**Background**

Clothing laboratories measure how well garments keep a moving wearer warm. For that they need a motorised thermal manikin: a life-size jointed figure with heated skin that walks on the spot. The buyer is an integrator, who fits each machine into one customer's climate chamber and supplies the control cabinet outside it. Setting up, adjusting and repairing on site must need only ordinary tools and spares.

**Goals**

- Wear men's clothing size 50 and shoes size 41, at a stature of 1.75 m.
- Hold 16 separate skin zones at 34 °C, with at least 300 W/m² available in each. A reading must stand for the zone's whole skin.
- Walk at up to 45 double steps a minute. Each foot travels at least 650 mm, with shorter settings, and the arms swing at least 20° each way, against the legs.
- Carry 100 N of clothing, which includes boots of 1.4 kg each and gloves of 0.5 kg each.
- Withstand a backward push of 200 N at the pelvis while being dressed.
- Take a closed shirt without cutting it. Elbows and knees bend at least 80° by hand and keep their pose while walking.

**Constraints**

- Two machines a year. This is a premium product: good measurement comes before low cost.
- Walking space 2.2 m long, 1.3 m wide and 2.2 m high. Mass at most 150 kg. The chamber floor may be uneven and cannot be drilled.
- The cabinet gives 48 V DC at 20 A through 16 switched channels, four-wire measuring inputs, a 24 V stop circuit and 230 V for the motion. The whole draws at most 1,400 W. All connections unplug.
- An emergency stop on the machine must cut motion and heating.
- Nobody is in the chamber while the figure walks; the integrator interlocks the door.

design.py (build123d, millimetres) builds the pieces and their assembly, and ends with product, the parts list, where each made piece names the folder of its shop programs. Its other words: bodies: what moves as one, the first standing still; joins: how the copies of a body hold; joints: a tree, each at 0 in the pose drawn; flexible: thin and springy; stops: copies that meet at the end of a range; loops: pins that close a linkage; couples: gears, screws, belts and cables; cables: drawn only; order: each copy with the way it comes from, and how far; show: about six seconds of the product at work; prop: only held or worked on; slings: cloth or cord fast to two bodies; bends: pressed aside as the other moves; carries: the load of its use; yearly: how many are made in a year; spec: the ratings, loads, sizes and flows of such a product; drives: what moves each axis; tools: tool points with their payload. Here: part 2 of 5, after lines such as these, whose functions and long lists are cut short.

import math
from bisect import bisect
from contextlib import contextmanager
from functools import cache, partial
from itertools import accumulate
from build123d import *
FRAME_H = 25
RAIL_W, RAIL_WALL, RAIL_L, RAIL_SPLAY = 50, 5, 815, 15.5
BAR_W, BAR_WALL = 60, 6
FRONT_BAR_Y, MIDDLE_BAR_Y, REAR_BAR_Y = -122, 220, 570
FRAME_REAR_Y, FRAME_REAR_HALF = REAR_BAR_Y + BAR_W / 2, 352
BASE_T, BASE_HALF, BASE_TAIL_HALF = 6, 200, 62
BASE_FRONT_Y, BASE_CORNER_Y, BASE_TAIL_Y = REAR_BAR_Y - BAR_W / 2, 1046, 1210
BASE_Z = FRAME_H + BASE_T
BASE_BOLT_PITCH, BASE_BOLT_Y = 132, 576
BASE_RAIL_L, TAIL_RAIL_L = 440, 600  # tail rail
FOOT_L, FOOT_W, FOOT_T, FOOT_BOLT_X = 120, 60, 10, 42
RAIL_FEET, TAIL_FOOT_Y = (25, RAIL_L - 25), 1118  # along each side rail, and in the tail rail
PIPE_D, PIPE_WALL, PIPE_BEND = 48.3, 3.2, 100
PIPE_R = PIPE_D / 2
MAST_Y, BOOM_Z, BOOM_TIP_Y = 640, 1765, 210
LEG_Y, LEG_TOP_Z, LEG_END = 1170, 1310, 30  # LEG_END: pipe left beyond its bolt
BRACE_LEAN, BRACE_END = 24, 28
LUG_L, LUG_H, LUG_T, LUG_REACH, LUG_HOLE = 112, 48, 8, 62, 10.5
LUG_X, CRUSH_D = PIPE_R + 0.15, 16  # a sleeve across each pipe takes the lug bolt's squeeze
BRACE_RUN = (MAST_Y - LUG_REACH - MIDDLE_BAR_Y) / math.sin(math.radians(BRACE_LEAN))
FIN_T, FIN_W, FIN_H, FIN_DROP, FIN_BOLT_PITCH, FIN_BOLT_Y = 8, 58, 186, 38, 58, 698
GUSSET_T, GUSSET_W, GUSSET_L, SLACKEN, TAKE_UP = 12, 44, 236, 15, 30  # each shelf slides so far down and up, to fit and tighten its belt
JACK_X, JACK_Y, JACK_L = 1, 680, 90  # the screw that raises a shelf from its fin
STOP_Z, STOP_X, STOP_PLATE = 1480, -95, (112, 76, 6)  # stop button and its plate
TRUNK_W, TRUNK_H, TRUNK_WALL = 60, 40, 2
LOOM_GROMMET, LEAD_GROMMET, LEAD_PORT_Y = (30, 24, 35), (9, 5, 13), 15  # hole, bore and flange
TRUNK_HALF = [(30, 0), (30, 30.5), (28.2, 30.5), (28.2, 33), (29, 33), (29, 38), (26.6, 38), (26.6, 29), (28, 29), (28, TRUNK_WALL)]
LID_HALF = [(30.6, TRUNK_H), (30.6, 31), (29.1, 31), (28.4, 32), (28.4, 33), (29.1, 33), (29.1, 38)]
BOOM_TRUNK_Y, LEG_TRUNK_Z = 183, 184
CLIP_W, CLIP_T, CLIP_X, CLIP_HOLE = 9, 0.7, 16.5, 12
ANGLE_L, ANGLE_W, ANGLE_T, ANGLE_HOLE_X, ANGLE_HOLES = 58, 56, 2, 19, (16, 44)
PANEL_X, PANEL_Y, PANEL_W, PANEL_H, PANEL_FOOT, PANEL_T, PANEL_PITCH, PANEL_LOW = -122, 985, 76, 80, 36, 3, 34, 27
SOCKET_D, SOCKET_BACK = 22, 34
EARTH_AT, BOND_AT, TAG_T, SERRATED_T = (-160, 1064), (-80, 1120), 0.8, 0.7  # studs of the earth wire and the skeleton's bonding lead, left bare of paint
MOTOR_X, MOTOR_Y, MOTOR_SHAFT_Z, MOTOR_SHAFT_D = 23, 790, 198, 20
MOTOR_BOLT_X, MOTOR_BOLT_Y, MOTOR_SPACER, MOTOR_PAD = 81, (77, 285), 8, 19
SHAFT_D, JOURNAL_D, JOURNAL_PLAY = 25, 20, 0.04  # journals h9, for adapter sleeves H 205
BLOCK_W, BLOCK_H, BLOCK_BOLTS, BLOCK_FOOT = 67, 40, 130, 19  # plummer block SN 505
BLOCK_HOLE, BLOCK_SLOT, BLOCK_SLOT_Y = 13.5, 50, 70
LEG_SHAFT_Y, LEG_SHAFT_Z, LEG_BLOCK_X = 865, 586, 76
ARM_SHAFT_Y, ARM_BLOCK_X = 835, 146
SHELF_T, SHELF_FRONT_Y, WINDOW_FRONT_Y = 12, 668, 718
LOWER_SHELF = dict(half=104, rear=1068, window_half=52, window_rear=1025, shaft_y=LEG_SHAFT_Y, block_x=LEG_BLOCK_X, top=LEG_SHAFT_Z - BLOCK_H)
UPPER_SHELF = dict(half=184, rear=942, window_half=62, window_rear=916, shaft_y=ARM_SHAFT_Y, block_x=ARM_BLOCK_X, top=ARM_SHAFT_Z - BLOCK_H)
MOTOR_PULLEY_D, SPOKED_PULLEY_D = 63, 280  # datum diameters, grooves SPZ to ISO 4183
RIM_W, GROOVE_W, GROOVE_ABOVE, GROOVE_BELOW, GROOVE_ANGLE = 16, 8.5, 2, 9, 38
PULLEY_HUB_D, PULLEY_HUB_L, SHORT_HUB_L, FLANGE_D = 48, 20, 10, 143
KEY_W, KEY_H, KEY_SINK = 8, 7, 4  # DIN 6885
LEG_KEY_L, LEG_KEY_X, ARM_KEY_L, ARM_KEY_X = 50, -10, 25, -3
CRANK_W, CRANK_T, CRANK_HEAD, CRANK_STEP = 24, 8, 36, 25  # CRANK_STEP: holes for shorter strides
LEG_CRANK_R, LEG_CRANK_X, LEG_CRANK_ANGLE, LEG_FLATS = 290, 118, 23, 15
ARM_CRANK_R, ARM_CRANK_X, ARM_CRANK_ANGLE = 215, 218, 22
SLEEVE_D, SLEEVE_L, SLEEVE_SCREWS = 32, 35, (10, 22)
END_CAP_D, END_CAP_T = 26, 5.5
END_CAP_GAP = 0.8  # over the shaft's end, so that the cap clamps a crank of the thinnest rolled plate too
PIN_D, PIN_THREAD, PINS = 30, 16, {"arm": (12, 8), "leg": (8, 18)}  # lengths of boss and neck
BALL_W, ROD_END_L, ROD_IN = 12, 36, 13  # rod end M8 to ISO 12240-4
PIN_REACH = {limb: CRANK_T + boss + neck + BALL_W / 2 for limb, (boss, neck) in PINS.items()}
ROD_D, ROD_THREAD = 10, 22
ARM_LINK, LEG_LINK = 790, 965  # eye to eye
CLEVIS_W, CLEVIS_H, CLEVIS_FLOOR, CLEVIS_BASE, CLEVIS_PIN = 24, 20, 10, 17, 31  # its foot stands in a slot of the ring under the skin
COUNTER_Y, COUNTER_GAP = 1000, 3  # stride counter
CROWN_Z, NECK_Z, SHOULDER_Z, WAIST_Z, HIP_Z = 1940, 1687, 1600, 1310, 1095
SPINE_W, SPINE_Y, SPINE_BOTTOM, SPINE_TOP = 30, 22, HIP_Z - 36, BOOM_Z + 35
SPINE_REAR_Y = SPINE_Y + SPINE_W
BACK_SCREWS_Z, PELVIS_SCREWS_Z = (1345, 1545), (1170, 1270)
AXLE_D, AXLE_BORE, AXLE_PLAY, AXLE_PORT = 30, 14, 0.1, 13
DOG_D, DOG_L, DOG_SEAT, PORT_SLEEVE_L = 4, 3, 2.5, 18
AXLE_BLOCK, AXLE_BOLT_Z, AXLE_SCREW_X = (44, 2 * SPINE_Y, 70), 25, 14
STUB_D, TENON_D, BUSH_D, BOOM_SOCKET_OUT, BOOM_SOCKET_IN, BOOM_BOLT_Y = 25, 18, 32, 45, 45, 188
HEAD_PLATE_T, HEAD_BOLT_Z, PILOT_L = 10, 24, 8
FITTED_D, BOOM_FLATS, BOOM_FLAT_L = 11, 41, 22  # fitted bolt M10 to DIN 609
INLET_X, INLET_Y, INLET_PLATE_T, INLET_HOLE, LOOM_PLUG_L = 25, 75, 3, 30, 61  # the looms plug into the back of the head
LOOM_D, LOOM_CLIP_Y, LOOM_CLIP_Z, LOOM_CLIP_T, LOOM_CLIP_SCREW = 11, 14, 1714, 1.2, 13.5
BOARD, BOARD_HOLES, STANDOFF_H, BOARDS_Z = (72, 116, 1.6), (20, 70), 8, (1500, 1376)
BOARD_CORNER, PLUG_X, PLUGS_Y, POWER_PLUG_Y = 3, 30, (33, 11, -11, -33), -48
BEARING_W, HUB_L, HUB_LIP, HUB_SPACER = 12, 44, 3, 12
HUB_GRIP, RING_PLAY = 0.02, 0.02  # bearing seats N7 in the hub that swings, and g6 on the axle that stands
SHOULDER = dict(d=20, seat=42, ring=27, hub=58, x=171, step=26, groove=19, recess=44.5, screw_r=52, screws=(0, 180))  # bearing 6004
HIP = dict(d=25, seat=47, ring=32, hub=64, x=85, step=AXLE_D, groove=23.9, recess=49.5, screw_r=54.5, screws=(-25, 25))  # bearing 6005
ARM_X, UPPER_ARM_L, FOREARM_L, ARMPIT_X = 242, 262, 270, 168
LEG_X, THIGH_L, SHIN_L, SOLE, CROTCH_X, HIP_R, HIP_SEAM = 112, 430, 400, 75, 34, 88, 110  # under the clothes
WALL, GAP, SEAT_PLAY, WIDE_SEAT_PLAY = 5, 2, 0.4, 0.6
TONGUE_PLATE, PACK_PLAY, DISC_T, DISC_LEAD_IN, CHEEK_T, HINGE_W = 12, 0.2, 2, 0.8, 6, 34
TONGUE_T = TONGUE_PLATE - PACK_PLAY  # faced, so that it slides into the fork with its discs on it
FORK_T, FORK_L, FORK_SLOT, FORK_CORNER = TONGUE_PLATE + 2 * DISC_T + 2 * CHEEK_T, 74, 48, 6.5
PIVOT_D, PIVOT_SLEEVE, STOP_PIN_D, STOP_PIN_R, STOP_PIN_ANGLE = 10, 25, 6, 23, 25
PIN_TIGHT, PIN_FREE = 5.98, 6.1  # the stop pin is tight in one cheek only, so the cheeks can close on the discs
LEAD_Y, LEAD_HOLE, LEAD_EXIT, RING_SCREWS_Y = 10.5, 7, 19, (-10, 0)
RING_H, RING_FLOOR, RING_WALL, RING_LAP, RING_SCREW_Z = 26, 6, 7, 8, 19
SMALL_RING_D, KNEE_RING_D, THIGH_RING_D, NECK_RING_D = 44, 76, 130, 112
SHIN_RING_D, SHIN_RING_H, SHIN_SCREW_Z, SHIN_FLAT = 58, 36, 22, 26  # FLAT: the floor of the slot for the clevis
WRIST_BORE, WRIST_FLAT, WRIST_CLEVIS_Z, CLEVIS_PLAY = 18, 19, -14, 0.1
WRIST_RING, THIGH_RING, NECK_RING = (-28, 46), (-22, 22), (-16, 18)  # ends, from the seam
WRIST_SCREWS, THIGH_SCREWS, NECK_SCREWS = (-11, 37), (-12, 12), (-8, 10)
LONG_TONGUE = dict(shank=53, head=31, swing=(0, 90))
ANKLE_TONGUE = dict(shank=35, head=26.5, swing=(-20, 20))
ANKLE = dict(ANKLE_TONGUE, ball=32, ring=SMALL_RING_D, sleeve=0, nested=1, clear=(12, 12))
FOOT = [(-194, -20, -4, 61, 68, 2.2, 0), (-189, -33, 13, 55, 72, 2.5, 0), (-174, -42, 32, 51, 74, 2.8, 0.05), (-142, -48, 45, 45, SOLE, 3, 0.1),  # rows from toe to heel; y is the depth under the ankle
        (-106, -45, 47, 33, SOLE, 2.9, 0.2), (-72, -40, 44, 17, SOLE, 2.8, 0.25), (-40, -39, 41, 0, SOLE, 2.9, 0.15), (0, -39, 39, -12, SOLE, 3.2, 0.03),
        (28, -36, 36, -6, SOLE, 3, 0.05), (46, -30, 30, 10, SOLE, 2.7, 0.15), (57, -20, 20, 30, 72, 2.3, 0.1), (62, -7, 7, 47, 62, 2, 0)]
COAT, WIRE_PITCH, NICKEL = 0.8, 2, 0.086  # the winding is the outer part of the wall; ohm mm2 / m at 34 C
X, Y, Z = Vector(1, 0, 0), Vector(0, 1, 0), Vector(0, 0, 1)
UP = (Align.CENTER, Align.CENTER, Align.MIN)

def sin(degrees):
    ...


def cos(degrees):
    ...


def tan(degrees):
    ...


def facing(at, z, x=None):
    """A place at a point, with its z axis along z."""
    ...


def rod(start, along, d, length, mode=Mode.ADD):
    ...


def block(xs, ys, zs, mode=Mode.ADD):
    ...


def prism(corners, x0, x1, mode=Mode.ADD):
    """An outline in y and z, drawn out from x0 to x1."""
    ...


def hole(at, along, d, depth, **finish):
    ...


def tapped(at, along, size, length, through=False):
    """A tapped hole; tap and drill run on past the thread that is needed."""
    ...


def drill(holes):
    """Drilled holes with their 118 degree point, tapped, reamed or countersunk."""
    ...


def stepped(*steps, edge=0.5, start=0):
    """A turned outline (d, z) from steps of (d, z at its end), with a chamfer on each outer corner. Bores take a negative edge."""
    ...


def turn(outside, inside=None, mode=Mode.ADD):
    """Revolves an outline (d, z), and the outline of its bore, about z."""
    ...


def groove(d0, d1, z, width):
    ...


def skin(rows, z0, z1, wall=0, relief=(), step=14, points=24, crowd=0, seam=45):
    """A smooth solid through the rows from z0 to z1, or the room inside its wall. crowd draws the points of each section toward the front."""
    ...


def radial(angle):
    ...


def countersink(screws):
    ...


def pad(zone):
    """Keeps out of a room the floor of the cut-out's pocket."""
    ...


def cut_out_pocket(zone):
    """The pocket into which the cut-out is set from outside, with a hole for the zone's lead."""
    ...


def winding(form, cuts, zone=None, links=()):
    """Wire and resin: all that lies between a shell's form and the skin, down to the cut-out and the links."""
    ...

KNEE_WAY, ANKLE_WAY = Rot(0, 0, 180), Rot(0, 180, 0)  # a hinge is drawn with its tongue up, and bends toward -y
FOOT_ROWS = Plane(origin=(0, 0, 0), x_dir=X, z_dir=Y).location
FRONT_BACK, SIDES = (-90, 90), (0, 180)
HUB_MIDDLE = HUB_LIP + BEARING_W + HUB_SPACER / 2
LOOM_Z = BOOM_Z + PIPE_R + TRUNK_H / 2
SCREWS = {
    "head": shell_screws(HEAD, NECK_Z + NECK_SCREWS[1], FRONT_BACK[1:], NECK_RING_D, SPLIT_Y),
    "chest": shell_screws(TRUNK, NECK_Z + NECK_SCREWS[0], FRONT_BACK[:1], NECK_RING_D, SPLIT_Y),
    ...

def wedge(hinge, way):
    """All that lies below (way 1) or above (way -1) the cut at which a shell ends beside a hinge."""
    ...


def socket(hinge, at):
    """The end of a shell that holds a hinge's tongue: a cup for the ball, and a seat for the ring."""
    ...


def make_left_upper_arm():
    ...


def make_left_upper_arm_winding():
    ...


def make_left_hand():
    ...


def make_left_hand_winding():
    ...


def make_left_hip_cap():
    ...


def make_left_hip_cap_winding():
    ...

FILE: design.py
@cache
def foot_form(depth):
    return skin(FOOT, FOOT[0][0] + depth, FOOT[-1][0] - depth, depth, step=9, points=32, seam=-45)


def foot_cuts():
    socket(ANKLE, ANKLE_WAY)
    countersink(SCREWS["foot"])


@cache
def make_left_foot():
    with BuildPart() as room:
        add(skin(FOOT, -170, -40, WALL, step=11, seam=-45))
        add(FOOT_ROWS.inverse() * Pos(0, 0, -WALL) * ANKLE_WAY * wedge(ANKLE, 1), mode=Mode.SUBTRACT)  # the wall under the ankle's gap
        pad("foot")
    with BuildPart() as last:
        add(foot_form(COAT))
        add(room.part, mode=Mode.SUBTRACT)
        cut_out_pocket("foot")
    with BuildPart() as foot:
        add(FOOT_ROWS * last.part)
        foot_cuts()
        block((-14, 14), (-42, 0), (-42, WALL + 3.5 - SOLE), Mode.SUBTRACT)  # way for the lead and its coupling
    return foot.part


@cache
def make_left_foot_winding():
    with BuildPart() as layer:
        add(FOOT_ROWS * winding(foot_form, lambda: None, "foot"))
        foot_cuts()
    return layer.part


def mirrored(left):
    with BuildPart() as right:
        add(mirror(left, about=Plane.YZ, mode=Mode.PRIVATE))
    return right.part


@cache
def make_right_upper_arm():
    return mirrored(make_left_upper_arm())


@cache
def make_right_hand():
    return mirrored(make_left_hand())


@cache
def make_right_hip_cap():
    return mirrored(make_left_hip_cap())


@cache
def make_right_foot():
    return mirrored(make_left_foot())


@cache
def make_right_upper_arm_winding():
    return mirrored(make_left_upper_arm_winding())


@cache
def make_right_hand_winding():
    return mirrored(make_left_hand_winding())


@cache
def make_right_hip_cap_winding():
    return mirrored(make_left_hip_cap_winding())


@cache
def make_right_foot_winding():
    return mirrored(make_left_foot_winding())


# ======================================================================== Skeleton

SPINE_HOLES = [  # the spine's origin is the middle of its lower end
    *(tapped((0, -SPINE_W / 2, z + dz - SPINE_BOTTOM), Y, 6, 16) for z in (HIP_Z, SHOULDER_Z) for dz in (-AXLE_BOLT_Z, AXLE_BOLT_Z)),
    *(tapped((0, SPINE_W / 2, z - SPINE_BOTTOM), -Y, 6, 15) for z in BACK_SCREWS_Z + PELVIS_SCREWS_Z),
    *(tapped((sx * BOARD_HOLES[0] / 2, -SPINE_W / 2, z + sz * BOARD_HOLES[1] / 2 - SPINE_BOTTOM), Y, 3, 8) for z in BOARDS_Z for sx in (1, -1) for sz in (1, -1)),
    hole((0, SPINE_W / 2, BOOM_Z - SPINE_BOTTOM), -Y, TENON_D - 0.3, SPINE_W + 8, ream=TENON_D),
    *(hole((0, SPINE_W / 2, BOOM_Z + dz - SPINE_BOTTOM), -Y, 8.5, SPINE_W + 5) for dz in (-HEAD_BOLT_Z, HEAD_BOLT_Z)),
    *(tapped((side * SPINE_W / 2, LOOM_CLIP_Y + LOOM_CLIP_SCREW - SPINE_Y - SPINE_W / 2, LOOM_CLIP_Z - SPINE_BOTTOM), -X * side, 4, 9) for side in (1, -1)),
]


@cache
def make_spine():
    with BuildPart() as spine:
        Box(SPINE_W, SPINE_W, SPINE_TOP - SPINE_BOTTOM, align=UP)
        drill(SPINE_HOLES)
    return spine.part


AXLE_BLOCK_HOLES = [
    *(hole((0, -AXLE_BLOCK[1] / 2, z), Y, 6.6, AXLE_BLOCK[1] + 4) for z in (-AXLE_BOLT_Z, AXLE_BOLT_Z)),
    hole((0, -AXLE_BLOCK[1] / 2, 0), Y, AXLE_PORT, AXLE_BLOCK[1] / 2),
    *(tapped((x, 0, AXLE_BLOCK[2] / 2), -Z, 6, (AXLE_BLOCK[2] - AXLE_D) / 2, through=True) for x in (-AXLE_SCREW_X, AXLE_SCREW_X)),
]


@cache
def make_axle_block():
    with BuildPart() as holder:
        Box(*AXLE_BLOCK)
        Cylinder((AXLE_D + AXLE_PLAY) / 2, AXLE_BLOCK[0], rotation=(0, 90, 0), mode=Mode.SUBTRACT)
        chamfer(holder.edges().filter_by(GeomType.CIRCLE).group_by(Axis.X)[-1], 0.5)
        drill(AXLE_BLOCK_HOLES)
    return holder.part


CIRCLIP_T, CIRCLIP_SLOT, BORE_CLIP_T, BORE_CLIP_SLOT = 1.2, 1.3, 1.75, 1.85  # DIN 471 and DIN 472
BEARINGS_END = HUB_LIP + 2 * BEARING_W + HUB_SPACER
AXLE_HOLES = [hole((0, -AXLE_D / 2, 0), Y, AXLE_PORT, AXLE_D / 2 + 2),
              *(hole((-AXLE_D / 2, 0, z), X, DOG_D + 0.1, DOG_SEAT + 0.3 * DOG_D) for z in (-AXLE_SCREW_X, AXLE_SCREW_X))]  # seats for the dog points that locate it


def axle_half(size):
    """The outline of an axle from its middle to one end."""
    tube = [(AXLE_D, size["x"] - 5)] if size["step"] < AXLE_D else []
    return [(AXLE_D, 0), *stepped(*tube, (size["step"], size["x"] + HUB_LIP), (size["d"] - RING_PLAY, size["x"] + HUB_L - 1))[2:]]


def axle(size):
    half = axle_half(size)
    with BuildPart() as tube:
        turn([(d, -z) for d, z in half[:0:-1]] + half[1:], stepped((AXLE_BORE, half[-1][1]), start=-half[-1][1], edge=-1))
        for z in (size["x"] + BEARINGS_END, -size["x"] - BEARINGS_END - CIRCLIP_SLOT):
            groove(size["groove"], size["d"] + 2, z, CIRCLIP_SLOT)
        drill(AXLE_HOLES)
    return tube.part


@cache
def make_shoulder_axle():
    return axle(SHOULDER)


@cache
def make_hip_axle():
    return axle(HIP)


def radial_taps(d, wall, heights, angles):
    return [tapped(radial(a) * (d / 2) + Z * z, -radial(a), 5, wall, through=True) for z in heights for a in angles]


def hub_outline(size):
    return stepped((size["hub"], HUB_L), edge=0.8), stepped((size["seat"] - 6, HUB_LIP), (size["seat"] - HUB_GRIP, HUB_L), edge=-0.5)


def hub_holes(size):
    return radial_taps(size["hub"], (size["hub"] - size["seat"]) / 2, [HUB_MIDDLE], [90 + a for a in size["screws"]])


def hub(size):
    with BuildPart() as housing:
        turn(*hub_outline(size))
        groove(size["seat"] - 2, size["recess"], BEARINGS_END, BORE_CLIP_SLOT)
        drill(hub_holes(size))
    return housing.part


@cache
def make_shoulder_hub():
    return hub(SHOULDER)


@cache
def make_hip_hub():
    return hub(HIP)


def bush(d, bore, length, edge=0.5):
    """The outlines of a plain turned bush."""
    return stepped((d, length), edge=edge), stepped((bore, length), edge=-edge)


def turned(outlines, holes=()):
    with BuildPart() as piece:
        turn(*outlines)
        drill(holes)
    return piece.part


SHOULDER_SPACER, HIP_SPACER = (bush(size["seat"] - 0.2, size["seat"] - 5, HUB_SPACER, 0.3) for size in (SHOULDER, HIP))
SHOULDER_INNER_SPACER, HIP_INNER_SPACER = (bush(size["d"] + 5, size["d"] + 0.2, HUB_SPACER, 0.3) for size in (SHOULDER, HIP))


@cache
def make_shoulder_spacer():
    return turned(SHOULDER_SPACER)


@cache
def make_hip_spacer():
    return turned(HIP_SPACER)


@cache
def make_shoulder_inner_spacer():
    return turned(SHOULDER_INNER_SPACER)


@cache
def make_hip_inner_spacer():
    return turned(HIP_INNER_SPACER)


STUB_Y, STUB_END_Y = SPINE_REAR_Y - PILOT_L, BOOM_TIP_Y + BOOM_SOCKET_IN
BOOM_SOCKET_Y, BUSH_COLLAR = BOOM_TIP_Y - BOOM_SOCKET_OUT, 4
HEAD_STUB = (stepped((TENON_D - 0.05, PILOT_L + HEAD_PLATE_T), (STUB_D, STUB_END_Y - STUB_Y), edge=0.8), None)
HEAD_STUB_HOLES = [hole((STUB_D / 2, 0, BOOM_BOLT_Y - STUB_Y), -X, FITTED_D - 0.2, STUB_D + 6, ream=FITTED_D)]  # the boom bolt fits here and in both walls of the socket
HEAD_PLATE_HOLES = [tapped((x, 0, HEAD_PLATE_T), -Z, 8, HEAD_PLATE_T, through=True) for x in (-HEAD_BOLT_Z, HEAD_BOLT_Z)]
THERMAL_BUSH = (stepped((BUSH_D + 6, BUSH_COLLAR), (BUSH_D - 0.08, BUSH_COLLAR + BOOM_SOCKET_OUT + BOOM_SOCKET_IN)), stepped((STUB_D + 0.06, BUSH_COLLAR + BOOM_SOCKET_OUT + BOOM_SOCKET_IN), edge=-0.5))
THERMAL_BUSH_HOLES = [hole((BUSH_D / 2, 0, BOOM_BOLT_Y - BOOM_SOCKET_Y + BUSH_COLLAR), -X, FITTED_D + 0.5, BUSH_D + 5)]
BOOM_SOCKET_D = PIPE_D - 2 * PIPE_WALL - 0.4
BOOM_SOCKET = (stepped((BOOM_SOCKET_D + 2.5, BOOM_SOCKET_OUT), (BOOM_SOCKET_D, BOOM_SOCKET_OUT + BOOM_SOCKET_IN), edge=0.8), stepped((BUSH_D, BOOM_SOCKET_OUT + BOOM_SOCKET_IN), edge=-0.5))
BOOM_BOLT_AT = BOOM_BOLT_Y - BOOM_SOCKET_Y
BOOM_SOCKET_HOLES = [hole((BOOM_FLATS / 2, 0, BOOM_BOLT_AT), -X, FITTED_D - 0.2, BOOM_FLATS + 6, ream=FITTED_D)]


@cache
def make_head_stub():
    return turned(HEAD_STUB, HEAD_STUB_HOLES)


def head_plate_outline():
    with BuildSketch() as flat:
        RectangleRounded(2 * (SPINE_TOP - BOOM_Z), SPINE_W, 6)
        Circle(TENON_D / 2 + 0.1, mode=Mode.SUBTRACT)
    return flat.sketch


@cache
def make_head_plate():
    return plate(head_plate_outline(), HEAD_PLATE_T, HEAD_PLATE_HOLES)


def inlet_plate_outline():
    """It stands on the head stub, whose axis is the origin."""
    high, ear, foot = LOOM_Z - BOOM_Z, SOCKET_D / 2 + 4, STUB_D / 2 - 3
    with BuildSketch() as flat:
        with Locations((0, high)):
            SlotCenterToCenter(2 * INLET_X, 2 * ear)
        Polygon((-foot, 0), (foot, 0), (foot, STUB_D / 2), (INLET_X, high), (-INLET_X, high), (-foot, STUB_D / 2), align=None)
        Circle(STUB_D / 2, mode=Mode.SUBTRACT)
        with Locations((-INLET_X, high), (INLET_X, high)):
            Circle(SOCKET_D / 2 + 0.2, mode=Mode.SUBTRACT)
    return flat.sketch


@cache
def make_inlet_plate():
    return plate(inlet_plate_outline(), INLET_PLATE_T)


@cache
def make_thermal_bush():
    return turned(THERMAL_BUSH, THERMAL_BUSH_HOLES)


@cache
def make_boom_socket():
    with BuildPart() as sleeve:
        turn(*BOOM_SOCKET)
        for side in (1, -1):
            block((side * BOOM_FLATS / 2, side * PIPE_D), (-PIPE_R, PIPE_R), (BOOM_BOLT_AT - BOOM_FLAT_L / 2, BOOM_BOLT_AT + BOOM_FLAT_L / 2), Mode.SUBTRACT)  # flats for the bolt's head and nut
        drill(BOOM_SOCKET_HOLES)
    return sleeve.part


@cache
def make_junction_board():
    with BuildPart() as board:
        with BuildSketch():
            RectangleRounded(*BOARD[:2], BOARD_CORNER)
            with GridLocations(*BOARD_HOLES, 2, 2):
                Circle(1.6, mode=Mode.SUBTRACT)
        extrude(amount=BOARD[2])
    return board.part


# ======================================================================== Joint rings and friction hinges


def cup_outline(bore, high):
    return [(0, 0), (0, RING_FLOOR), (bore, RING_FLOOR), (bore, high - 0.5), (bore + 1, high)]


CUP_HOLES = [hole((0, y, 0), Z, size, RING_FLOOR + 4) for y, size in [*((y, 5.5) for y in RING_SCREWS_Y), (LEAD_Y, LEAD_HOLE)]]


def cup_ring(d):
    """A ring whose floor carries a fork or a tongue: its outlines and holes."""
    return (stepped((d, RING_H), edge=0.8), cup_outline(d - 2 * RING_WALL, RING_H)), CUP_HOLES + radial_taps(d, RING_WALL, [RING_SCREW_Z], FRONT_BACK + SIDES)


def seam_ring(d, ends, screws):
    """A ring that bridges a seam: its outlines and holes."""
    return bush(d, d - 2 * RING_WALL, ends[1] - ends[0], 0.8), radial_taps(d, RING_WALL, [z - ends[0] for z in screws], FRONT_BACK)


SHIN_BORE, WRIST_WALL, WRIST_SLOT_Z = SMALL_RING_D - 2 * RING_WALL, (SMALL_RING_D - WRIST_BORE) / 2, WRIST_CLEVIS_Z - WRIST_RING[0]
RINGS = {"small": cup_ring(SMALL_RING_D), "knee": cup_ring(KNEE_RING_D), "thigh": seam_ring(THIGH_RING_D, THIGH_RING, THIGH_SCREWS), "neck": seam_ring(NECK_RING_D, NECK_RING, NECK_SCREWS),
         "wrist": (bush(SMALL_RING_D, WRIST_BORE, WRIST_RING[1] - WRIST_RING[0], 0.8),
                   [*radial_taps(SMALL_RING_D, WRIST_WALL, [WRIST_SCREWS[0] - WRIST_RING[0]], FRONT_BACK[:1]), *radial_taps(SMALL_RING_D, WRIST_WALL, [WRIST_SCREWS[1] - WRIST_RING[0]], FRONT_BACK),
                    tapped((0, WRIST_FLAT, WRIST_SLOT_Z), -Y, 6, WRIST_FLAT - WRIST_BORE / 2, through=True)]),
         "shin": ((stepped((SMALL_RING_D, RING_LAP), (SHIN_RING_D, SHIN_RING_H), edge=0.8), cup_outline(SHIN_BORE, SHIN_RING_H)),
                  [*CUP_HOLES, *radial_taps(SHIN_RING_D, (SHIN_RING_D - SHIN_BORE) / 2, [SHIN_SCREW_Z], FRONT_BACK[:1] + SIDES),
                   tapped((0, SHIN_FLAT, SHIN_SCREW_Z), -Y, 6, SHIN_FLAT - SHIN_BORE / 2, through=True)])}
CLEVIS_SEATS = {"wrist": (WRIST_FLAT, WRIST_SLOT_Z), "shin": (SHIN_FLAT, SHIN_SCREW_Z)}


def clevis_ring(name):
    """A ring with a slot across its back, whose floor bears the clevis and whose sides take the rod's thrust."""
    (outlines, holes), (floor, z), half = RINGS[name], CLEVIS_SEATS[name], (CLEVIS_H + CLEVIS_PLAY) / 2
    with BuildPart() as ring:
        turn(*outlines)
        block((-SHIN_RING_D, SHIN_RING_D), (floor, SHIN_RING_D), (z - half, z + half), Mode.SUBTRACT)
        drill(holes)
    return ring.part


@cache
def make_small_ring():
    return turned(*RINGS["small"])


@cache
def make_knee_ring():
    return turned(*RINGS["knee"])


@cache
def make_wrist_ring():
    return clevis_ring("wrist")


@cache
def make_shin_ring():
    return clevis_ring("shin")


@cache
def make_thigh_ring():
    return turned(*RINGS["thigh"])


@cache
def make_neck_ring():
    return turned(*RINGS["neck"])


STOP_PIN_AT = (-STOP_PIN_R * sin(STOP_PIN_ANGLE), -STOP_PIN_R * cos(STOP_PIN_ANGLE))
FORK_HOLES = [*(tapped((0, y, -FORK_L), Z, 5, 12) for y in RING_SCREWS_Y), hole((0, LEAD_Y, -FORK_L), Z, LEAD_HOLE, FORK_L - FORK_SLOT + 4)]


@cache
def make_hinge_fork():
    with BuildPart() as fork:
        with BuildSketch(Plane.YZ):
            Circle(HINGE_W / 2)
            Rectangle(HINGE_W, FORK_L, align=(Align.CENTER, Align.MAX))
            Circle(PIVOT_D / 2, mode=Mode.SUBTRACT)
            with Locations(STOP_PIN_AT):
                Circle(PIN_TIGHT / 2, mode=Mode.SUBTRACT)
        extrude(amount=FORK_T / 2, both=True)
        rod((0, *STOP_PIN_AT), X, PIN_FREE, FORK_T, Mode.SUBTRACT)
        with BuildSketch(Plane.XZ):
            with Locations((0, -FORK_SLOT)):
                RectangleRounded(FORK_T - 2 * CHEEK_T, 2 * FORK_SLOT, FORK_CORNER, align=(Align.CENTER, Align.MIN))
        extrude(amount=HINGE_W, both=True, mode=Mode.SUBTRACT)
        drill(FORK_HOLES)
    return fork.part


def tongue_outline(size):
    """A tongue in the flat. The stop pin runs in the notch of its rim."""
    lo, hi = (STOP_PIN_ANGLE + a for a in size["swing"])
    r, far = STOP_PIN_D / 2, 45
    rear = -STOP_PIN_R * sin(lo) + r
    root = (-r * cos(hi), r * sin(hi))
    with BuildSketch() as notch:
        Polygon(root, (root[0] - far * sin(hi), root[1] - far * cos(hi)), (-far, -far), (rear, -far), (rear, -8), align=None)
        Circle(STOP_PIN_R - r - 0.8, mode=Mode.SUBTRACT)
    with BuildSketch() as flat:
        Circle(size["head"])
        Rectangle(HINGE_W, size["shank"], align=(Align.CENTER, Align.MIN))
        add(notch.sketch, mode=Mode.SUBTRACT)
        with Locations((0, -STOP_PIN_R - 2)):
            Rectangle(2 * far, far, align=(Align.CENTER, Align.MAX), mode=Mode.SUBTRACT)
        with Locations((LEAD_Y - LEAD_HOLE / 2 - 1, -LEAD_EXIT)):
            Rectangle(far, far, align=(Align.MIN, Align.MAX), mode=Mode.SUBTRACT)  # room for the leads to bend
    return flat.sketch


def tongue_holes(size):
    return [hole((0, 0, TONGUE_T), -Z, PIVOT_D - 0.2, TONGUE_T + 6, ream=PIVOT_D), hole((LEAD_Y, size["shank"], TONGUE_T / 2), -Y, LEAD_HOLE, size["shank"] + LEAD_EXIT + 4),
            *(tapped((y, size["shank"], TONGUE_T / 2), -Y, 5, 12) for y in RING_SCREWS_Y)]


def plate(outline, thickness, holes=()):
    with BuildPart() as piece:
        extrude(outline, thickness, dir=Z)
        drill(holes)
    return piece.part


@cache
def make_long_tongue():
    return plate(tongue_outline(LONG_TONGUE), TONGUE_T, tongue_holes(LONG_TONGUE))


@cache
def make_ankle_tongue():
    return plate(tongue_outline(ANKLE_TONGUE), TONGUE_T, tongue_holes(ANKLE_TONGUE))


FRICTION_DISC = [(HINGE_W, 0), (HINGE_W, DISC_T - DISC_LEAD_IN), (HINGE_W - 2 * DISC_LEAD_IN, DISC_T)], [(PIVOT_D + 0.5, 0), (PIVOT_D + 0.5, DISC_T)]


@cache
def make_friction_disc():
    return turned(FRICTION_DISC)


PIVOT_SPACER = bush(20, PIVOT_D + 0.2, PIVOT_SLEEVE, 0.3)


@cache
def make_pivot_sleeve():
    return turned(PIVOT_SPACER)


CLEVIS_L, CLEVIS_SLOT = CLEVIS_PIN + CLEVIS_H / 2, BALL_W + 0.1
CLEVIS_HOLES, CLEVIS_COUNTERBORE = [hole((0, 0, CLEVIS_FLOOR), -Z, 6.6, CLEVIS_FLOOR + 3)], 11


@cache
def make_clevis():
    with BuildPart() as clevis:
        with BuildSketch(Plane.YZ):
            Rectangle(CLEVIS_H, CLEVIS_PIN, align=(Align.CENTER, Align.MIN))
            with Locations((0, CLEVIS_PIN)):
                Circle(CLEVIS_H / 2)
                Circle(4, mode=Mode.SUBTRACT)  # reamed for the pin
        extrude(amount=CLEVIS_W / 2, both=True)
        block((-CLEVIS_SLOT / 2, CLEVIS_SLOT / 2), (-CLEVIS_H, CLEVIS_H), (CLEVIS_BASE, 2 * CLEVIS_L), Mode.SUBTRACT)
        rod((0, 0, CLEVIS_FLOOR), Z, CLEVIS_COUNTERBORE, CLEVIS_L, Mode.SUBTRACT)
        drill(CLEVIS_HOLES)
    return clevis.part


# ======================================================================== Stand


def channel(w, wall, x0, x1, start=0, end=0, holes=()):
    """Channel steel along x, its back on z = 0, with mitred ends."""
    with BuildPart() as bar:
        with BuildSketch(Plane.YZ.offset(x0 - w)):
            Rectangle(w, FRAME_H, align=(Align.CENTER, Align.MIN))
            with Locations((0, wall)):
                Rectangle(w - 2 * wall, FRAME_H, align=(Align.CENTER, Align.MIN), mode=Mode.SUBTRACT)
        section = bar.pending_faces[0]
        extrude(section, x1 - x0 + 2 * w, dir=X)
        split(bisect_by=Plane((x0, 0, 0), z_dir=(cos(start), -sin(start), 0)))
        split(bisect_by=Plane((x1, 0, 0), z_dir=(-cos(end), sin(end), 0)))
        drill(holes)
    return bar.part


def bar_half(y):
    """Half the clear width between the side rails."""
    return FRAME_REAR_HALF - RAIL_W / cos(RAIL_SPLAY) + (FRAME_REAR_Y - y) * tan(RAIL_SPLAY)

def cross_bar(y, bolts=()):
    return dict(w=BAR_W, wall=BAR_WALL, x0=-bar_half(y), x1=bar_half(y), start=-RAIL_SPLAY, end=RAIL_SPLAY, holes=[hole((x, y - at, 0), Z, 11, BAR_WALL + 5) for x, at in bolts])


BASE_BOLTS = [(k * BASE_BOLT_PITCH, BASE_BOLT_Y) for k in (-1, 0, 1)]
BRACE_BOLTS, LEG_BOLTS = ([(x, y) for x in (-FOOT_BOLT_X, FOOT_BOLT_X)] for y in (MIDDLE_BAR_Y, LEG_Y))
RAIL_FOOT_HOLES = [hole((s, 0, 0), Z, 11, RAIL_WALL + 5) for s in RAIL_FEET]
TAIL_FOOT_HOLES = [hole((TAIL_FOOT_Y - FRAME_REAR_Y - 1, 0, 0), Z, 11, RAIL_WALL + 5)]
CHANNELS = {
    "left rail": dict(w=RAIL_W, wall=RAIL_WALL, x0=0, x1=RAIL_L, start=RAIL_SPLAY, end=0, holes=RAIL_FOOT_HOLES),
    "right rail": dict(w=RAIL_W, wall=RAIL_WALL, x0=0, x1=RAIL_L, start=-RAIL_SPLAY, end=0, holes=RAIL_FOOT_HOLES),
    "front bar": cross_bar(FRONT_BAR_Y),
    "middle bar": cross_bar(MIDDLE_BAR_Y, BRACE_BOLTS),
    "rear bar": cross_bar(REAR_BAR_Y, BASE_BOLTS),
    "base rail": dict(w=RAIL_W, wall=RAIL_WALL, x0=0, x1=BASE_RAIL_L, start=0, end=0, holes=[]),
    "tail rail": dict(w=RAIL_W, wall=RAIL_WALL, x0=0, x1=TAIL_RAIL_L, start=0, end=0, holes=TAIL_FOOT_HOLES),
}


@cache
def make_left_rail():
    return channel(**CHANNELS["left rail"])


@cache
def make_right_rail():
    return channel(**CHANNELS["right rail"])


@cache
def make_front_bar():
    return channel(**CHANNELS["front bar"])


@cache
def make_middle_bar():
    return channel(**CHANNELS["middle bar"])


@cache
def make_rear_bar():
    return channel(**CHANNELS["rear bar"])


@cache
def make_base_rail():
    return channel(**CHANNELS["base rail"])


@cache
def make_tail_rail():
    return channel(**CHANNELS["tail rail"])


MOTOR_BOLTS = [(MOTOR_X + side * MOTOR_BOLT_X, MOTOR_Y + y) for side in (1, -1) for y in MOTOR_BOLT_Y]
PANEL_BOLTS = [(side * 22, -22) for side in (1, -1)]
BASE_HOLES = [  # the base plate's origin lies under the mast
    *(tapped((PANEL_X - x, PANEL_Y - y - MAST_Y, BASE_T), -Z, 6, BASE_T, through=True) for x, y in PANEL_BOLTS),
    *(tapped((x, y - MAST_Y, BASE_T), -Z, 6, BASE_T, through=True) for x, y in (EARTH_AT, BOND_AT)),
]


def base_outline():
    half = [(BASE_HALF, BASE_FRONT_Y), (BASE_HALF, BASE_CORNER_Y), (BASE_TAIL_HALF, BASE_TAIL_Y)]
    with BuildSketch() as flat:
        Polygon(*((x, y - MAST_Y) for x, y in half), *((-x, y - MAST_Y) for x, y in half[::-1]), align=None)
        fillet(flat.vertices(), 3)
        for bolts, d in ((BASE_BOLTS + LEG_BOLTS + [(0, TAIL_FOOT_Y)], 11), (MOTOR_BOLTS, 9)):
            with Locations([(x, y - MAST_Y) for x, y in bolts]):
                Circle(d / 2, mode=Mode.SUBTRACT)
    return flat.sketch


@cache
def make_base_plate():
    return plate(base_outline(), BASE_T, BASE_HOLES)


def tab_outline(w, h, holes, corner=3):
    """A rectangle from the origin along +x, with holes (x, y, d)."""
    with BuildSketch() as flat:
        RectangleRounded(w, h, corner, align=(Align.MIN, Align.CENTER))
        for x, y, d in holes:
            with Locations((x, y)):
                Circle(d / 2, mode=Mode.SUBTRACT)
    return flat.sketch


def foot_outline():
    return tab_outline(FOOT_L, FOOT_W, [(FOOT_L / 2 + x, 0, 11) for x in (-FOOT_BOLT_X, FOOT_BOLT_X)])


@cache
def make_foot_plate():
    return plate(foot_outline(), FOOT_T)


def lug_outline():
    return tab_outline(LUG_L, LUG_H, [(LUG_REACH, 0, LUG_HOLE)])


@cache
def make_lug():
    return plate(lug_outline(), LUG_T)


FIN_BOLTS = [k * FIN_BOLT_PITCH for k in (-1, 0, 1)]
FIN_Y, GUSSET_Y = MAST_Y + PIPE_R, SHELF_FRONT_Y + 4
FIN_MIDDLE = FIN_DROP + FIN_H / 2  # below the shelf


def fin_outline():
    return tab_outline(FIN_W, FIN_H, [(FIN_BOLT_Y - FIN_Y, y, 9) for y in FIN_BOLTS], 1)


@cache
def make_fin():
    return plate(fin_outline(), FIN_T)


def gusset_outline():
    with BuildSketch() as flat:
        Rectangle(GUSSET_W, GUSSET_L, align=(Align.MIN, Align.MAX))
        fillet(flat.vertices().group_by(Axis.Y)[0], 3)
        with Locations((FIN_BOLT_Y - GUSSET_Y, (SLACKEN - TAKE_UP) / 2 - FIN_MIDDLE)):
            SlotCenterToCenter(2 * FIN_BOLT_PITCH + SLACKEN + TAKE_UP, 9, rotation=90, mode=Mode.SUBTRACT)
    return flat.sketch


@cache
def make_gusset():
    return plate(gusset_outline(), GUSSET_T)


def shelf_outline(size):
    """A shelf with its window for pulleys and belts; its origin lies under the middle of the shaft."""
    with BuildSketch() as flat:
        with Locations((0, SHELF_FRONT_Y - size["shaft_y"])):
            RectangleRounded(2 * size["half"], size["rear"] - SHELF_FRONT_Y, 3, align=(Align.CENTER, Align.MIN))
        with Locations((0, WINDOW_FRONT_Y - size["shaft_y"])):
            RectangleRounded(2 * size["window_half"], size["window_rear"] - WINDOW_FRONT_Y, 5, align=(Align.CENTER, Align.MIN), mode=Mode.SUBTRACT)
        if size is LOWER_SHELF:
            with GridLocations(2 * size["block_x"], 2 * BLOCK_SLOT_Y, 2, 2):
                SlotCenterToCenter(BLOCK_SLOT, BLOCK_HOLE, rotation=90, mode=Mode.SUBTRACT)
        else:
            with Locations(block_bolts(size)):
                Circle(BLOCK_HOLE / 2, mode=Mode.SUBTRACT)
    return flat.sketch


def jack_hole(size):
    return tapped((JACK_X, JACK_Y - size["shaft_y"], SHELF_T), -Z, 8, SHELF_T, through=True)


def block_bolts(size):
    return [(side * size["block_x"], end * BLOCK_BOLTS / 2) for side in (1, -1) for end in (1, -1)]


COUNTER_T, COUNTER_W, COUNTER_H, COUNTER_FOOT, COUNTER_Z, COUNTER_X = 3, 44, 44, 28, 28, -LOWER_SHELF["half"] + 6
COUNTER_BOLTS = [(side * 13, -18) for side in (1, -1)]
UPPER_SHELF_HOLES = [jack_hole(UPPER_SHELF)]
LOWER_SHELF_HOLES = [jack_hole(LOWER_SHELF), *(tapped((COUNTER_X - y, COUNTER_Y + x - LEG_SHAFT_Y, SHELF_T), -Z, 6, SHELF_T, through=True) for x, y in COUNTER_BOLTS)]


@cache
def make_lower_shelf():
    return plate(shelf_outline(LOWER_SHELF), SHELF_T, LOWER_SHELF_HOLES)


@cache
def make_upper_shelf():
    return plate(shelf_outline(UPPER_SHELF), SHELF_T, UPPER_SHELF_HOLES)


STOP_BOX, STOP_BOLTS = (68, 53), [(-20, 27), (20, -27)]
STOP_PLATE_HOLES = [tapped((-STOP_X - PIPE_R - x, y, 0), Z, 4, STOP_PLATE[2], through=True) for x, y in STOP_BOLTS]


def stop_plate_outline():
    return tab_outline(*STOP_PLATE[:2], [], 1)


@cache
def make_stop_plate():
    return plate(stop_plate_outline(), STOP_PLATE[2], STOP_PLATE_HOLES)


MAST_RISE, MAST_REACH = BOOM_Z - BASE_Z, MAST_Y - BOOM_TIP_Y
LEG_RISE, LEG_REACH = LEG_TOP_Z - BASE_Z - FOOT_T, LEG_Y - MAST_Y - LUG_REACH + LEG_END
REAR_LEG_HOLES = [hole((PIPE_R, LEG_END - LEG_REACH, LEG_RISE), -X, CRUSH_D, PIPE_D + 7)]
BRACE_HOLES = [hole((PIPE_R, 0, BRACE_RUN), -X, CRUSH_D, PIPE_D + 7)]
CRUSH_SLEEVE = bush(CRUSH_D - 0.2, LUG_HOLE, PIPE_D, 0.3)


@cache
def make_crush_sleeve():
    return turned(CRUSH_SLEEVE)


def bent_pipe(rise, reach, holes=()):
    """A pipe that rises from the origin and bends forward."""
    with BuildPart() as pipe:
        with BuildLine():
            FilletPolyline((0, 0, 0), (0, 0, rise), (0, -reach, rise), radius=PIPE_BEND)
        with BuildSketch():
            Circle(PIPE_R)
            Circle(PIPE_R - PIPE_WALL, mode=Mode.SUBTRACT)
        sweep()
        drill(holes)
    return pipe.part


@cache
def make_mast():
    return bent_pipe(MAST_RISE, MAST_REACH)


@cache
def make_rear_leg():
    return bent_pipe(LEG_RISE, LEG_REACH, REAR_LEG_HOLES)


@cache
def make_brace():
    with BuildPart() as brace:
        with BuildSketch(Plane.XY.offset(-PIPE_D)):
            Circle(PIPE_R)
            Circle(PIPE_R - PIPE_WALL, mode=Mode.SUBTRACT)
        extrude(amount=PIPE_D + BRACE_RUN + BRACE_END)
        split(bisect_by=Plane((0, 0, 0), z_dir=(0, -sin(BRACE_LEAN), cos(BRACE_LEAN))))
        drill(BRACE_HOLES)
    return brace.part


def angle_bracket(w, foot, high, t, foot_holes, wall_holes):
    """Sheet bent square: its foot lies on z = 0 toward -y, its wall's outer face on y = 0. Holes are (x, y or z, d)."""
    with BuildPart() as bracket:
        prism([(0, 0), (0, high), (-t, high), (-t, t), (-foot, t), (-foot, 0)], -w / 2, w / 2)
        bends = bracket.edges().filter_by(Axis.X).sort_by_distance((0, 0, 0))
        fillet(bends[1], t)
        fillet(bracket.edges().filter_by(Axis.X).sort_by_distance((0, 0, 0))[0], 2 * t)
        for x, y, d in foot_holes:
            rod((x, y, 0), Z, d, t, Mode.SUBTRACT)
        for x, z, d in wall_holes:
            rod((x, 0, z), -Y, d, t, Mode.SUBTRACT)
    return bracket.part


ANGLE_SCREWS = [(side * ANGLE_HOLE_X, s) for side in (1, -1) for s in ANGLE_HOLES]
PANEL_SOCKETS = [(side * PANEL_PITCH / 2, PANEL_LOW + row * PANEL_PITCH) for row in (1, 0) for side in (1, -1)]
BRACKETS = {
    "corner": dict(w=ANGLE_W, foot=ANGLE_L, high=ANGLE_L, t=ANGLE_T, foot_holes=[*((x, -s, 4.5) for x, s in ANGLE_SCREWS), (0, -sum(ANGLE_HOLES) / 2, 5)],
                   wall_holes=[*((x, s, 4.5) for x, s in ANGLE_SCREWS), (0, sum(ANGLE_HOLES) / 2, 5)]),
    "panel": dict(w=PANEL_W, foot=PANEL_FOOT, high=PANEL_H, t=PANEL_T, foot_holes=[(x, y, 6.6) for x, y in PANEL_BOLTS], wall_holes=[(x, z, SOCKET_D + 0.4) for x, z in PANEL_SOCKETS]),
    "counter": dict(w=COUNTER_W, foot=COUNTER_FOOT, high=COUNTER_H, t=COUNTER_T, foot_holes=[(x, y, 6.6) for x, y in COUNTER_BOLTS], wall_holes=[(0, COUNTER_Z, 12.4)]),
}


@cache
def make_corner_angle():
    return angle_bracket(**BRACKETS["corner"])


@cache
def make_socket_panel():
    return angle_bracket(**BRACKETS["panel"])


@cache
def make_counter_bracket():
    return angle_bracket(**BRACKETS["counter"])


# ======================================================================== Cable trunking: each run lies along z, with its floor on y = 0

BOOM_FLOOR, MAST_FLOOR, TOP_FLOOR, LEG_FLOOR = BOOM_Z + PIPE_R, MAST_Y + PIPE_R, LEG_TOP_Z + PIPE_R, LEG_Y + PIPE_R
OVERHANG, PORT_IN = 6, TRUNK_H / 2
STOP_LEAD_Z, COUNTER_LEAD_Z, BOND_LEAD_Y = STOP_Z - 80, LOWER_SHELF["top"] + COUNTER_Z, 440


def run(place, length, clips, port=False, leads=()):
    """A run of trunking with holes for its hose clips, for a corner angle at its far end, for the looms, and for leads (side, z) through its walls."""
    corner = length - (TRUNK_H + OVERHANG) * port
    holes = [hole((side * CLIP_X, 0, z), Y, CLIP_HOLE, 7) for z in clips for side in (1, -1)]
    holes += [hole((x, 0, corner - s), Y, 4.5, 5) for x, s in ANGLE_SCREWS]
    holes += [hole((0, 0, corner + PORT_IN), Y, LOOM_GROMMET[0], 12)] * port
    leads = [(Vector(side * TRUNK_W / 2, LEAD_PORT_Y, z), X * side) for side, z in leads]
    holes += [hole(at, -out, LEAD_GROMMET[0], 6) for at, out in leads]
    return dict(place=place, length=length, clips=clips, corner=corner, leads=leads, holes=holes)


RUNS = {
    "boom": run(facing((0, BOOM_TRUNK_Y, BOOM_FLOOR), Y, -X), MAST_FLOOR + TRUNK_H + OVERHANG - BOOM_TRUNK_Y, [y - BOOM_TRUNK_Y for y in (262, 480)], True, [(1, BOND_LEAD_Y - BOOM_TRUNK_Y)]),
    "mast": run(Pos(0, MAST_FLOOR, TOP_FLOOR + 1), BOOM_FLOOR - TOP_FLOOR - 1, [z - TOP_FLOOR - 1 for z in (1400, 1572)], leads=[(-1, STOP_LEAD_Z - TOP_FLOOR - 1)]),
    "top": run(facing((0, MAST_FLOOR + TRUNK_H, TOP_FLOOR), Y, -X), LEG_FLOOR + OVERHANG - MAST_FLOOR, [1031 - MAST_FLOOR - TRUNK_H], True),
    "leg": run(Pos(0, LEG_FLOOR, LEG_TRUNK_Z), TOP_FLOOR - LEG_TRUNK_Z, [z - LEG_TRUNK_Z for z in (611, 1108)], leads=[(-1, COUNTER_LEAD_Z - LEG_TRUNK_Z)]),
}
MAST_LID_HOLES = [hole((0, TRUNK_H, PORT_IN - 1), -Y, LOOM_GROMMET[0], 12)]
TRUNK_SECTION = [*TRUNK_HALF, *((-x, y) for x, y in TRUNK_HALF[::-1])]
LID_SECTION = [*LID_HALF, *((-x, y) for x, y in LID_HALF[::-1])]


def profile(section, length, holes=()):
    with BuildPart() as piece:
        extrude(Face(Wire.make_polygon(section)), length, dir=Z)
        drill(holes)
    return piece.part


@cache
def make_boom_trunking():
    return profile(TRUNK_SECTION, RUNS["boom"]["length"], RUNS["boom"]["holes"])


@cache
def make_mast_trunking():
    return profile(TRUNK_SECTION, RUNS["mast"]["length"], RUNS["mast"]["holes"])


@cache
def make_top_trunking():
    return profile(TRUNK_SECTION, RUNS["top"]["length"], RUNS["top"]["holes"])


@cache
def make_leg_trunking():
    return profile(TRUNK_SECTION, RUNS["leg"]["length"], RUNS["leg"]["holes"])


@cache
def make_boom_lid():
    return profile(LID_SECTION, RUNS["boom"]["length"])


@cache
def make_mast_lid():
    return profile(LID_SECTION, RUNS["mast"]["length"], MAST_LID_HOLES)


@cache
def make_top_lid():
    return profile(LID_SECTION, RUNS["top"]["length"])


@cache
def make_leg_lid():
    return profile(LID_SECTION, RUNS["leg"]["length"])


# ======================================================================== Drive: shafts lie along z, with their keyways toward +x

LEG_SHAFT_HALF, ARM_SHAFT_HALF = LEG_CRANK_X + CRANK_T - END_CAP_GAP, ARM_CRANK_X
LEG_SHAFT_STEP, ARM_SHAFT_STEP = (x - BLOCK_W / 2 - 1.5 for x in (LEG_BLOCK_X, ARM_BLOCK_X))
LEG_SHAFT, ARM_SHAFT = (stepped((JOURNAL_D - JOURNAL_PLAY, -step), (SHAFT_D, step), (JOURNAL_D - JOURNAL_PLAY, half), start=-half)
                        for step, half in ((LEG_SHAFT_STEP, LEG_SHAFT_HALF), (ARM_SHAFT_STEP, ARM_SHAFT_HALF)))
LEG_SHAFT_HOLES = [tapped((0, 0, side * LEG_SHAFT_HALF), -Z * side, 8, 17) for side in (1, -1)]


def keyway(z, length, d=SHAFT_D, w=KEY_W, sink=KEY_SINK):
    with BuildSketch(Plane.YZ.offset(d / 2 - sink)) as slot:
        with Locations((0, z)):
            SlotOverall(length, w, rotation=90)
    extrude(slot.sketch, d, mode=Mode.SUBTRACT)


@cache
def make_leg_shaft():
    with BuildPart() as shaft:
        turn(LEG_SHAFT)
        keyway(LEG_KEY_X, LEG_KEY_L)
        for end in (1, -1):
            for side in (1, -1):
                block((side * (LEG_FLATS / 2), side * SHAFT_D), (-SHAFT_D, SHAFT_D), (end * LEG_CRANK_X, end * 2 * LEG_CRANK_X), Mode.SUBTRACT)  # flats that drive the crank
        drill(LEG_SHAFT_HOLES)
    return shaft.part


@cache
def make_arm_shaft():
    with BuildPart() as shaft:
        turn(ARM_SHAFT)
        keyway(ARM_KEY_X, ARM_KEY_L)
    return shaft.part


def pulley_rim(datum):
    """The outline of a rim with its V groove, from z = 0 to the rim's width."""
    top, root, middle = datum + 2 * GROOVE_ABOVE, datum - 2 * GROOVE_BELOW, RIM_W / 2
    wide, narrow = (GROOVE_W / 2 + h * tan(GROOVE_ANGLE / 2) for h in (GROOVE_ABOVE, -GROOVE_BELOW))
    return [(top - 1, 0), (top, 0.5), (top, middle - wide), (root, middle - narrow), (root, middle + narrow), (top, middle + wide), (top, RIM_W - 0.5), (top - 1, RIM_W)]


def pulley_outline(datum, hub_d, bore):
    length = RIM_W + PULLEY_HUB_L
    return [*pulley_rim(datum), (hub_d, RIM_W), (hub_d, length - 1), (hub_d - 2, length)], stepped((bore, length), edge=-0.5)


def pulley_holes(hub_d, bore):
    return [tapped((hub_d / 2, 0, RIM_W + PULLEY_HUB_L / 2), -X, 6, (hub_d - bore) / 2 - 2, through=True)]


KEYWAY_TOP, MOTOR_KEY, MOTOR_KEYWAY_TOP, MOTOR_HUB_D = SHAFT_D / 2 + 3.3, 6, MOTOR_SHAFT_D / 2 + 2.8, 42  # DIN 6885
MOTOR_PULLEY = pulley_outline(MOTOR_PULLEY_D, MOTOR_HUB_D, MOTOR_SHAFT_D), pulley_holes(MOTOR_HUB_D, MOTOR_SHAFT_D)


@cache
def make_motor_pulley():
    outlines, holes = MOTOR_PULLEY
    with BuildPart() as wheel:
        turn(*outlines)
        block((0, MOTOR_KEYWAY_TOP), (-MOTOR_KEY / 2, MOTOR_KEY / 2), (0, RIM_W + PULLEY_HUB_L), Mode.SUBTRACT)
        drill(holes)
    return wheel.part


def crank_outline(radius, eye, flats=None):
    with BuildSketch() as flat:
        with Locations((radius / 2, 0)):
            SlotCenterToCenter(radius, CRANK_W)
        Circle(CRANK_HEAD / 2)
        with Locations([(radius - k * CRANK_STEP, 0) for k in range(3)]):
            Circle(4.2, mode=Mode.SUBTRACT)
        with BuildSketch(mode=Mode.PRIVATE) as seat:
            Circle(eye / 2)
            Rectangle(flats or 2 * eye, 2 * eye, mode=Mode.INTERSECT)
        add(seat.sketch, mode=Mode.SUBTRACT)
    return flat.sketch


def leg_crank_outline():
    return crank_outline(LEG_CRANK_R, JOURNAL_D + 0.2, LEG_FLATS + 0.1)


def arm_crank_outline():
    return crank_outline(ARM_CRANK_R, SLEEVE_D - 3.8)


@cache
def make_leg_crank():
    return plate(leg_crank_outline(), CRANK_T)


@cache
def make_arm_crank():
    return plate(arm_crank_outline(), CRANK_T)


CRANK_SLEEVE = stepped((SLEEVE_D, SLEEVE_L), (SLEEVE_D - 4, SLEEVE_L + CRANK_T), edge=0.3), stepped((JOURNAL_D, SLEEVE_L + CRANK_T), edge=-0.5)
CRANK_SLEEVE_HOLES = [tapped((SLEEVE_D / 2, 0, z), -X, 6, (SLEEVE_D - JOURNAL_D) / 2, through=True) for z in SLEEVE_SCREWS]
CRANK_PIN_HOLES = [tapped((0, 0, 0), Z, 8, 11)]
END_CAP, END_CAP_HOLES = (stepped((END_CAP_D, END_CAP_T)), None), [hole((0, 0, END_CAP_T), -Z, 9, END_CAP_T + 4, countersink=18.2)]


def pin_outline(limb):
    boss, neck = PINS[limb]
    ball = boss + neck
    return stepped((PIN_D, boss), (12, ball), (7.98, ball + BALL_W - 3), (6.2, ball + BALL_W - 0.5), (8, ball + BALL_W + PIN_THREAD))


@cache
def make_crank_sleeve():
    return turned(CRANK_SLEEVE, CRANK_SLEEVE_HOLES)


@cache
def make_crank_pin():
    return turned((pin_outline("arm"),), CRANK_PIN_HOLES)


@cache
def make_leg_crank_pin():
    return turned((pin_outline("leg"),), CRANK_PIN_HOLES)


@cache
def make_end_cap():
    return turned(END_CAP, END_CAP_HOLES)


def rod_outline(link, skew):
    """A push rod with an M8 thread at each end; skew is the step in x between its eyes."""
    length = round(math.hypot(link, skew) - 2 * (ROD_END_L - ROD_IN), 1)
    end = [(6.4, 0), (8, 0.8), (8, ROD_THREAD), (ROD_D, ROD_THREAD + 1)]
    return end + [(d, length - z) for d, z in end[::-1]]


ARM_ROD = rod_outline(ARM_LINK, ARM_CRANK_X + PIN_REACH["arm"] - ARM_X)
LEG_ROD = rod_outline(LEG_LINK, LEG_CRANK_X + PIN_REACH["leg"] - LEG_X)


@cache
def make_arm_rod():
    return turned((ARM_ROD,))


@cache
def make_leg_rod():
    return turned((LEG_ROD,))


# ======================================================================== Bought parts

HEXAGON = {4: (7, 2.8, 3.2), 6: (10, 4, 5.2), 8: (13, 5.3, 6.8), 10: (16, 6.4, 8.4), 12: (18, 7.5, 10.8)}  # across flats, bolt head, nut
WASHER = {6: (6.4, 12, 1.6), 8: (8.4, 16, 1.6), 10: (10.5, 20, 2), 12: (13, 24, 2.5)}
WAVE_WASHER = (8.4, 16, 0.5)
SOCKET_HEAD = {3: (5.5, 2.5), 4: (7, 3), 5: (8.5, 4), 6: (10, 5), 8: (13, 6)}


def hexagon(flats, z0, z1, mode=Mode.ADD, at=(0, 0)):
    corners = [radial(60 * k) * (flats / 2 / cos(30)) + Vector(*at, z0) for k in range(6)]
    extrude(Face(Wire.make_polygon(corners)), z1 - z0, dir=Z, mode=mode)


def shank(d, length):
    turn([(d - 1.2, -length), (d, 0.6 - length), (d, 0)])


def hex_body(flats, high):
    hexagon(flats, 0, high)
    turn([(flats, 0), (1.16 * flats, 0.065 * flats), (1.16 * flats, high - 0.065 * flats), (flats, high)], mode=Mode.INTERSECT)


@cache
def hex_bolt(d, length, play=0):
    with BuildPart() as bolt:
        hex_body(*HEXAGON[d][:2])
        shank(d - play, length)
    return bolt.part


@cache
def make_boom_bolt():
    with BuildPart() as bolt:
        hex_body(*HEXAGON[10][:2])
        turn([(8.8, -60), (10, -59.4), (10, -40.5), (FITTED_D - 0.02, -39.5), (FITTED_D - 0.02, 0)])
    return bolt.part


@cache
def cap_screw(d, length):
    head, key = SOCKET_HEAD[d]
    with BuildPart() as screw:
        turn([(head, 0), (head, 0.9 * d), (0.9 * head, d)])
        hexagon(key, 0.45 * d, d, Mode.SUBTRACT)
        shank(d, length)
    return screw.part


@cache
def sunk_screw(length, d=5):
    with BuildPart() as screw:
        turn([(d - 1, -length), (d, 0.5 - length), (d, -0.62 * d), (2.24 * d, 0)])
        hexagon(0.6 * d, -0.44 * d, 0, Mode.SUBTRACT)
    return screw.part


@cache
def button_screw(d, length):
    with BuildPart() as screw:
        turn([(1.75 * d, 0), (1.75 * d, 0.08 * d), (1.59 * d, 0.22 * d), (1.25 * d, 0.41 * d), (0.72 * d, 0.55 * d)])
        hexagon(0.62 * d, 0.22 * d, d, Mode.SUBTRACT)
        shank(d, length)
    return screw.part


@cache
def pan_screw():
    with BuildPart() as screw:
        turn([(8, 0), (8, 1.4), (4.9, 3.1)])
        shank(4, 8)
        for w, h in ((4, 0.9), (0.9, 4)):
            block((-w / 2, w / 2), (-h / 2, h / 2), (1.6, 4), Mode.SUBTRACT)
    return screw.part


@cache
def set_screw(length):
    with BuildPart() as screw:
        shank(6, length)
        hexagon(3, -0.39 * length, 0, Mode.SUBTRACT)
    return screw.part


@cache
def make_axle_screw():
    with BuildPart() as screw:
        turn([(DOG_D, -16), (DOG_D, DOG_L - 16), (4.8, DOG_L - 16), (6, DOG_L - 15.4), (6, 0)])
        hexagon(3, -3.5, 0, Mode.SUBTRACT)
    return screw.part


@cache
def nut(d, high=None, collar=0):
    flats, _, usual = HEXAGON[d]
    with BuildPart() as body:
        hex_body(flats, high or usual)
        if collar:
            turn([(0.94 * flats, usual), (0.8 * flats, usual + collar)])
        Cylinder(d / 2, 4 * d, mode=Mode.SUBTRACT)
    return body.part


@cache
def make_dome_nut():
    flats, _, high = HEXAGON[4]
    with BuildPart() as dome:
        hex_body(flats, high)
        Cylinder(3.3, 8, align=UP)
        fillet(dome.edges().group_by(Axis.Z)[-1], 3.1)
        Cylinder(2, 4.8, align=UP, mode=Mode.SUBTRACT)
    return dome.part


@cache
def grommet(panel_hole, bore, flange):
    """A rubber grommet in a wall whose outer face lies on z = 0."""
    with BuildPart() as ring:
        turn(stepped((flange, -TRUNK_WALL), (panel_hole, 0), (flange, 2), start=-TRUNK_WALL - 2), stepped((bore, 2), start=-TRUNK_WALL - 2, edge=-0.4))
    return ring.part


@cache
def make_loom_clip():
    """A closed P-clip on z = 0; the loom runs along y, and the screw lies toward +x."""
    r = LOOM_D / 2 + LOOM_CLIP_T
    with BuildPart() as clip:
        with BuildSketch(Plane.XZ):
            Rectangle(LOOM_CLIP_SCREW + 5, 2 * LOOM_CLIP_T, align=Align.MIN)
            with Locations((0, r)):
                Circle(r)
                Circle(LOOM_D / 2, mode=Mode.SUBTRACT)
        extrude(amount=5, both=True)
        rod((LOOM_CLIP_SCREW, 0, 0), Z, 4.4, r, Mode.SUBTRACT)
    return clip.part


@cache
def lead_sleeve(length):
    """Lines the lead hole of a ring's floor and of the fork or tongue under it, and stands 1 proud at both ends."""
    return washer(6.4, LEAD_HOLE - 0.05, RING_FLOOR + length + 2)


@cache
def make_axle_bush():
    """A flanged plastic bush with a rounded mouth, over which the leads leave an axle; its flange bears on z = 0."""
    with BuildPart() as mouth:
        turn([(AXLE_BORE - 0.6, -11), (AXLE_BORE - 0.05, -10.5), (AXLE_BORE - 0.05, 0), (20, 0), (20, 1)], [(12, -11), (12, 1)])
        fillet(mouth.edges().group_by(Axis.Z)[-1].sort_by(SortBy.RADIUS)[0], 1.5)
    return mouth.part


@cache
def washer(bore, d, t):
    with BuildPart() as ring:
        turn([(d, 0), (d, t)], [(bore, 0), (bore, t)])
    return ring.part
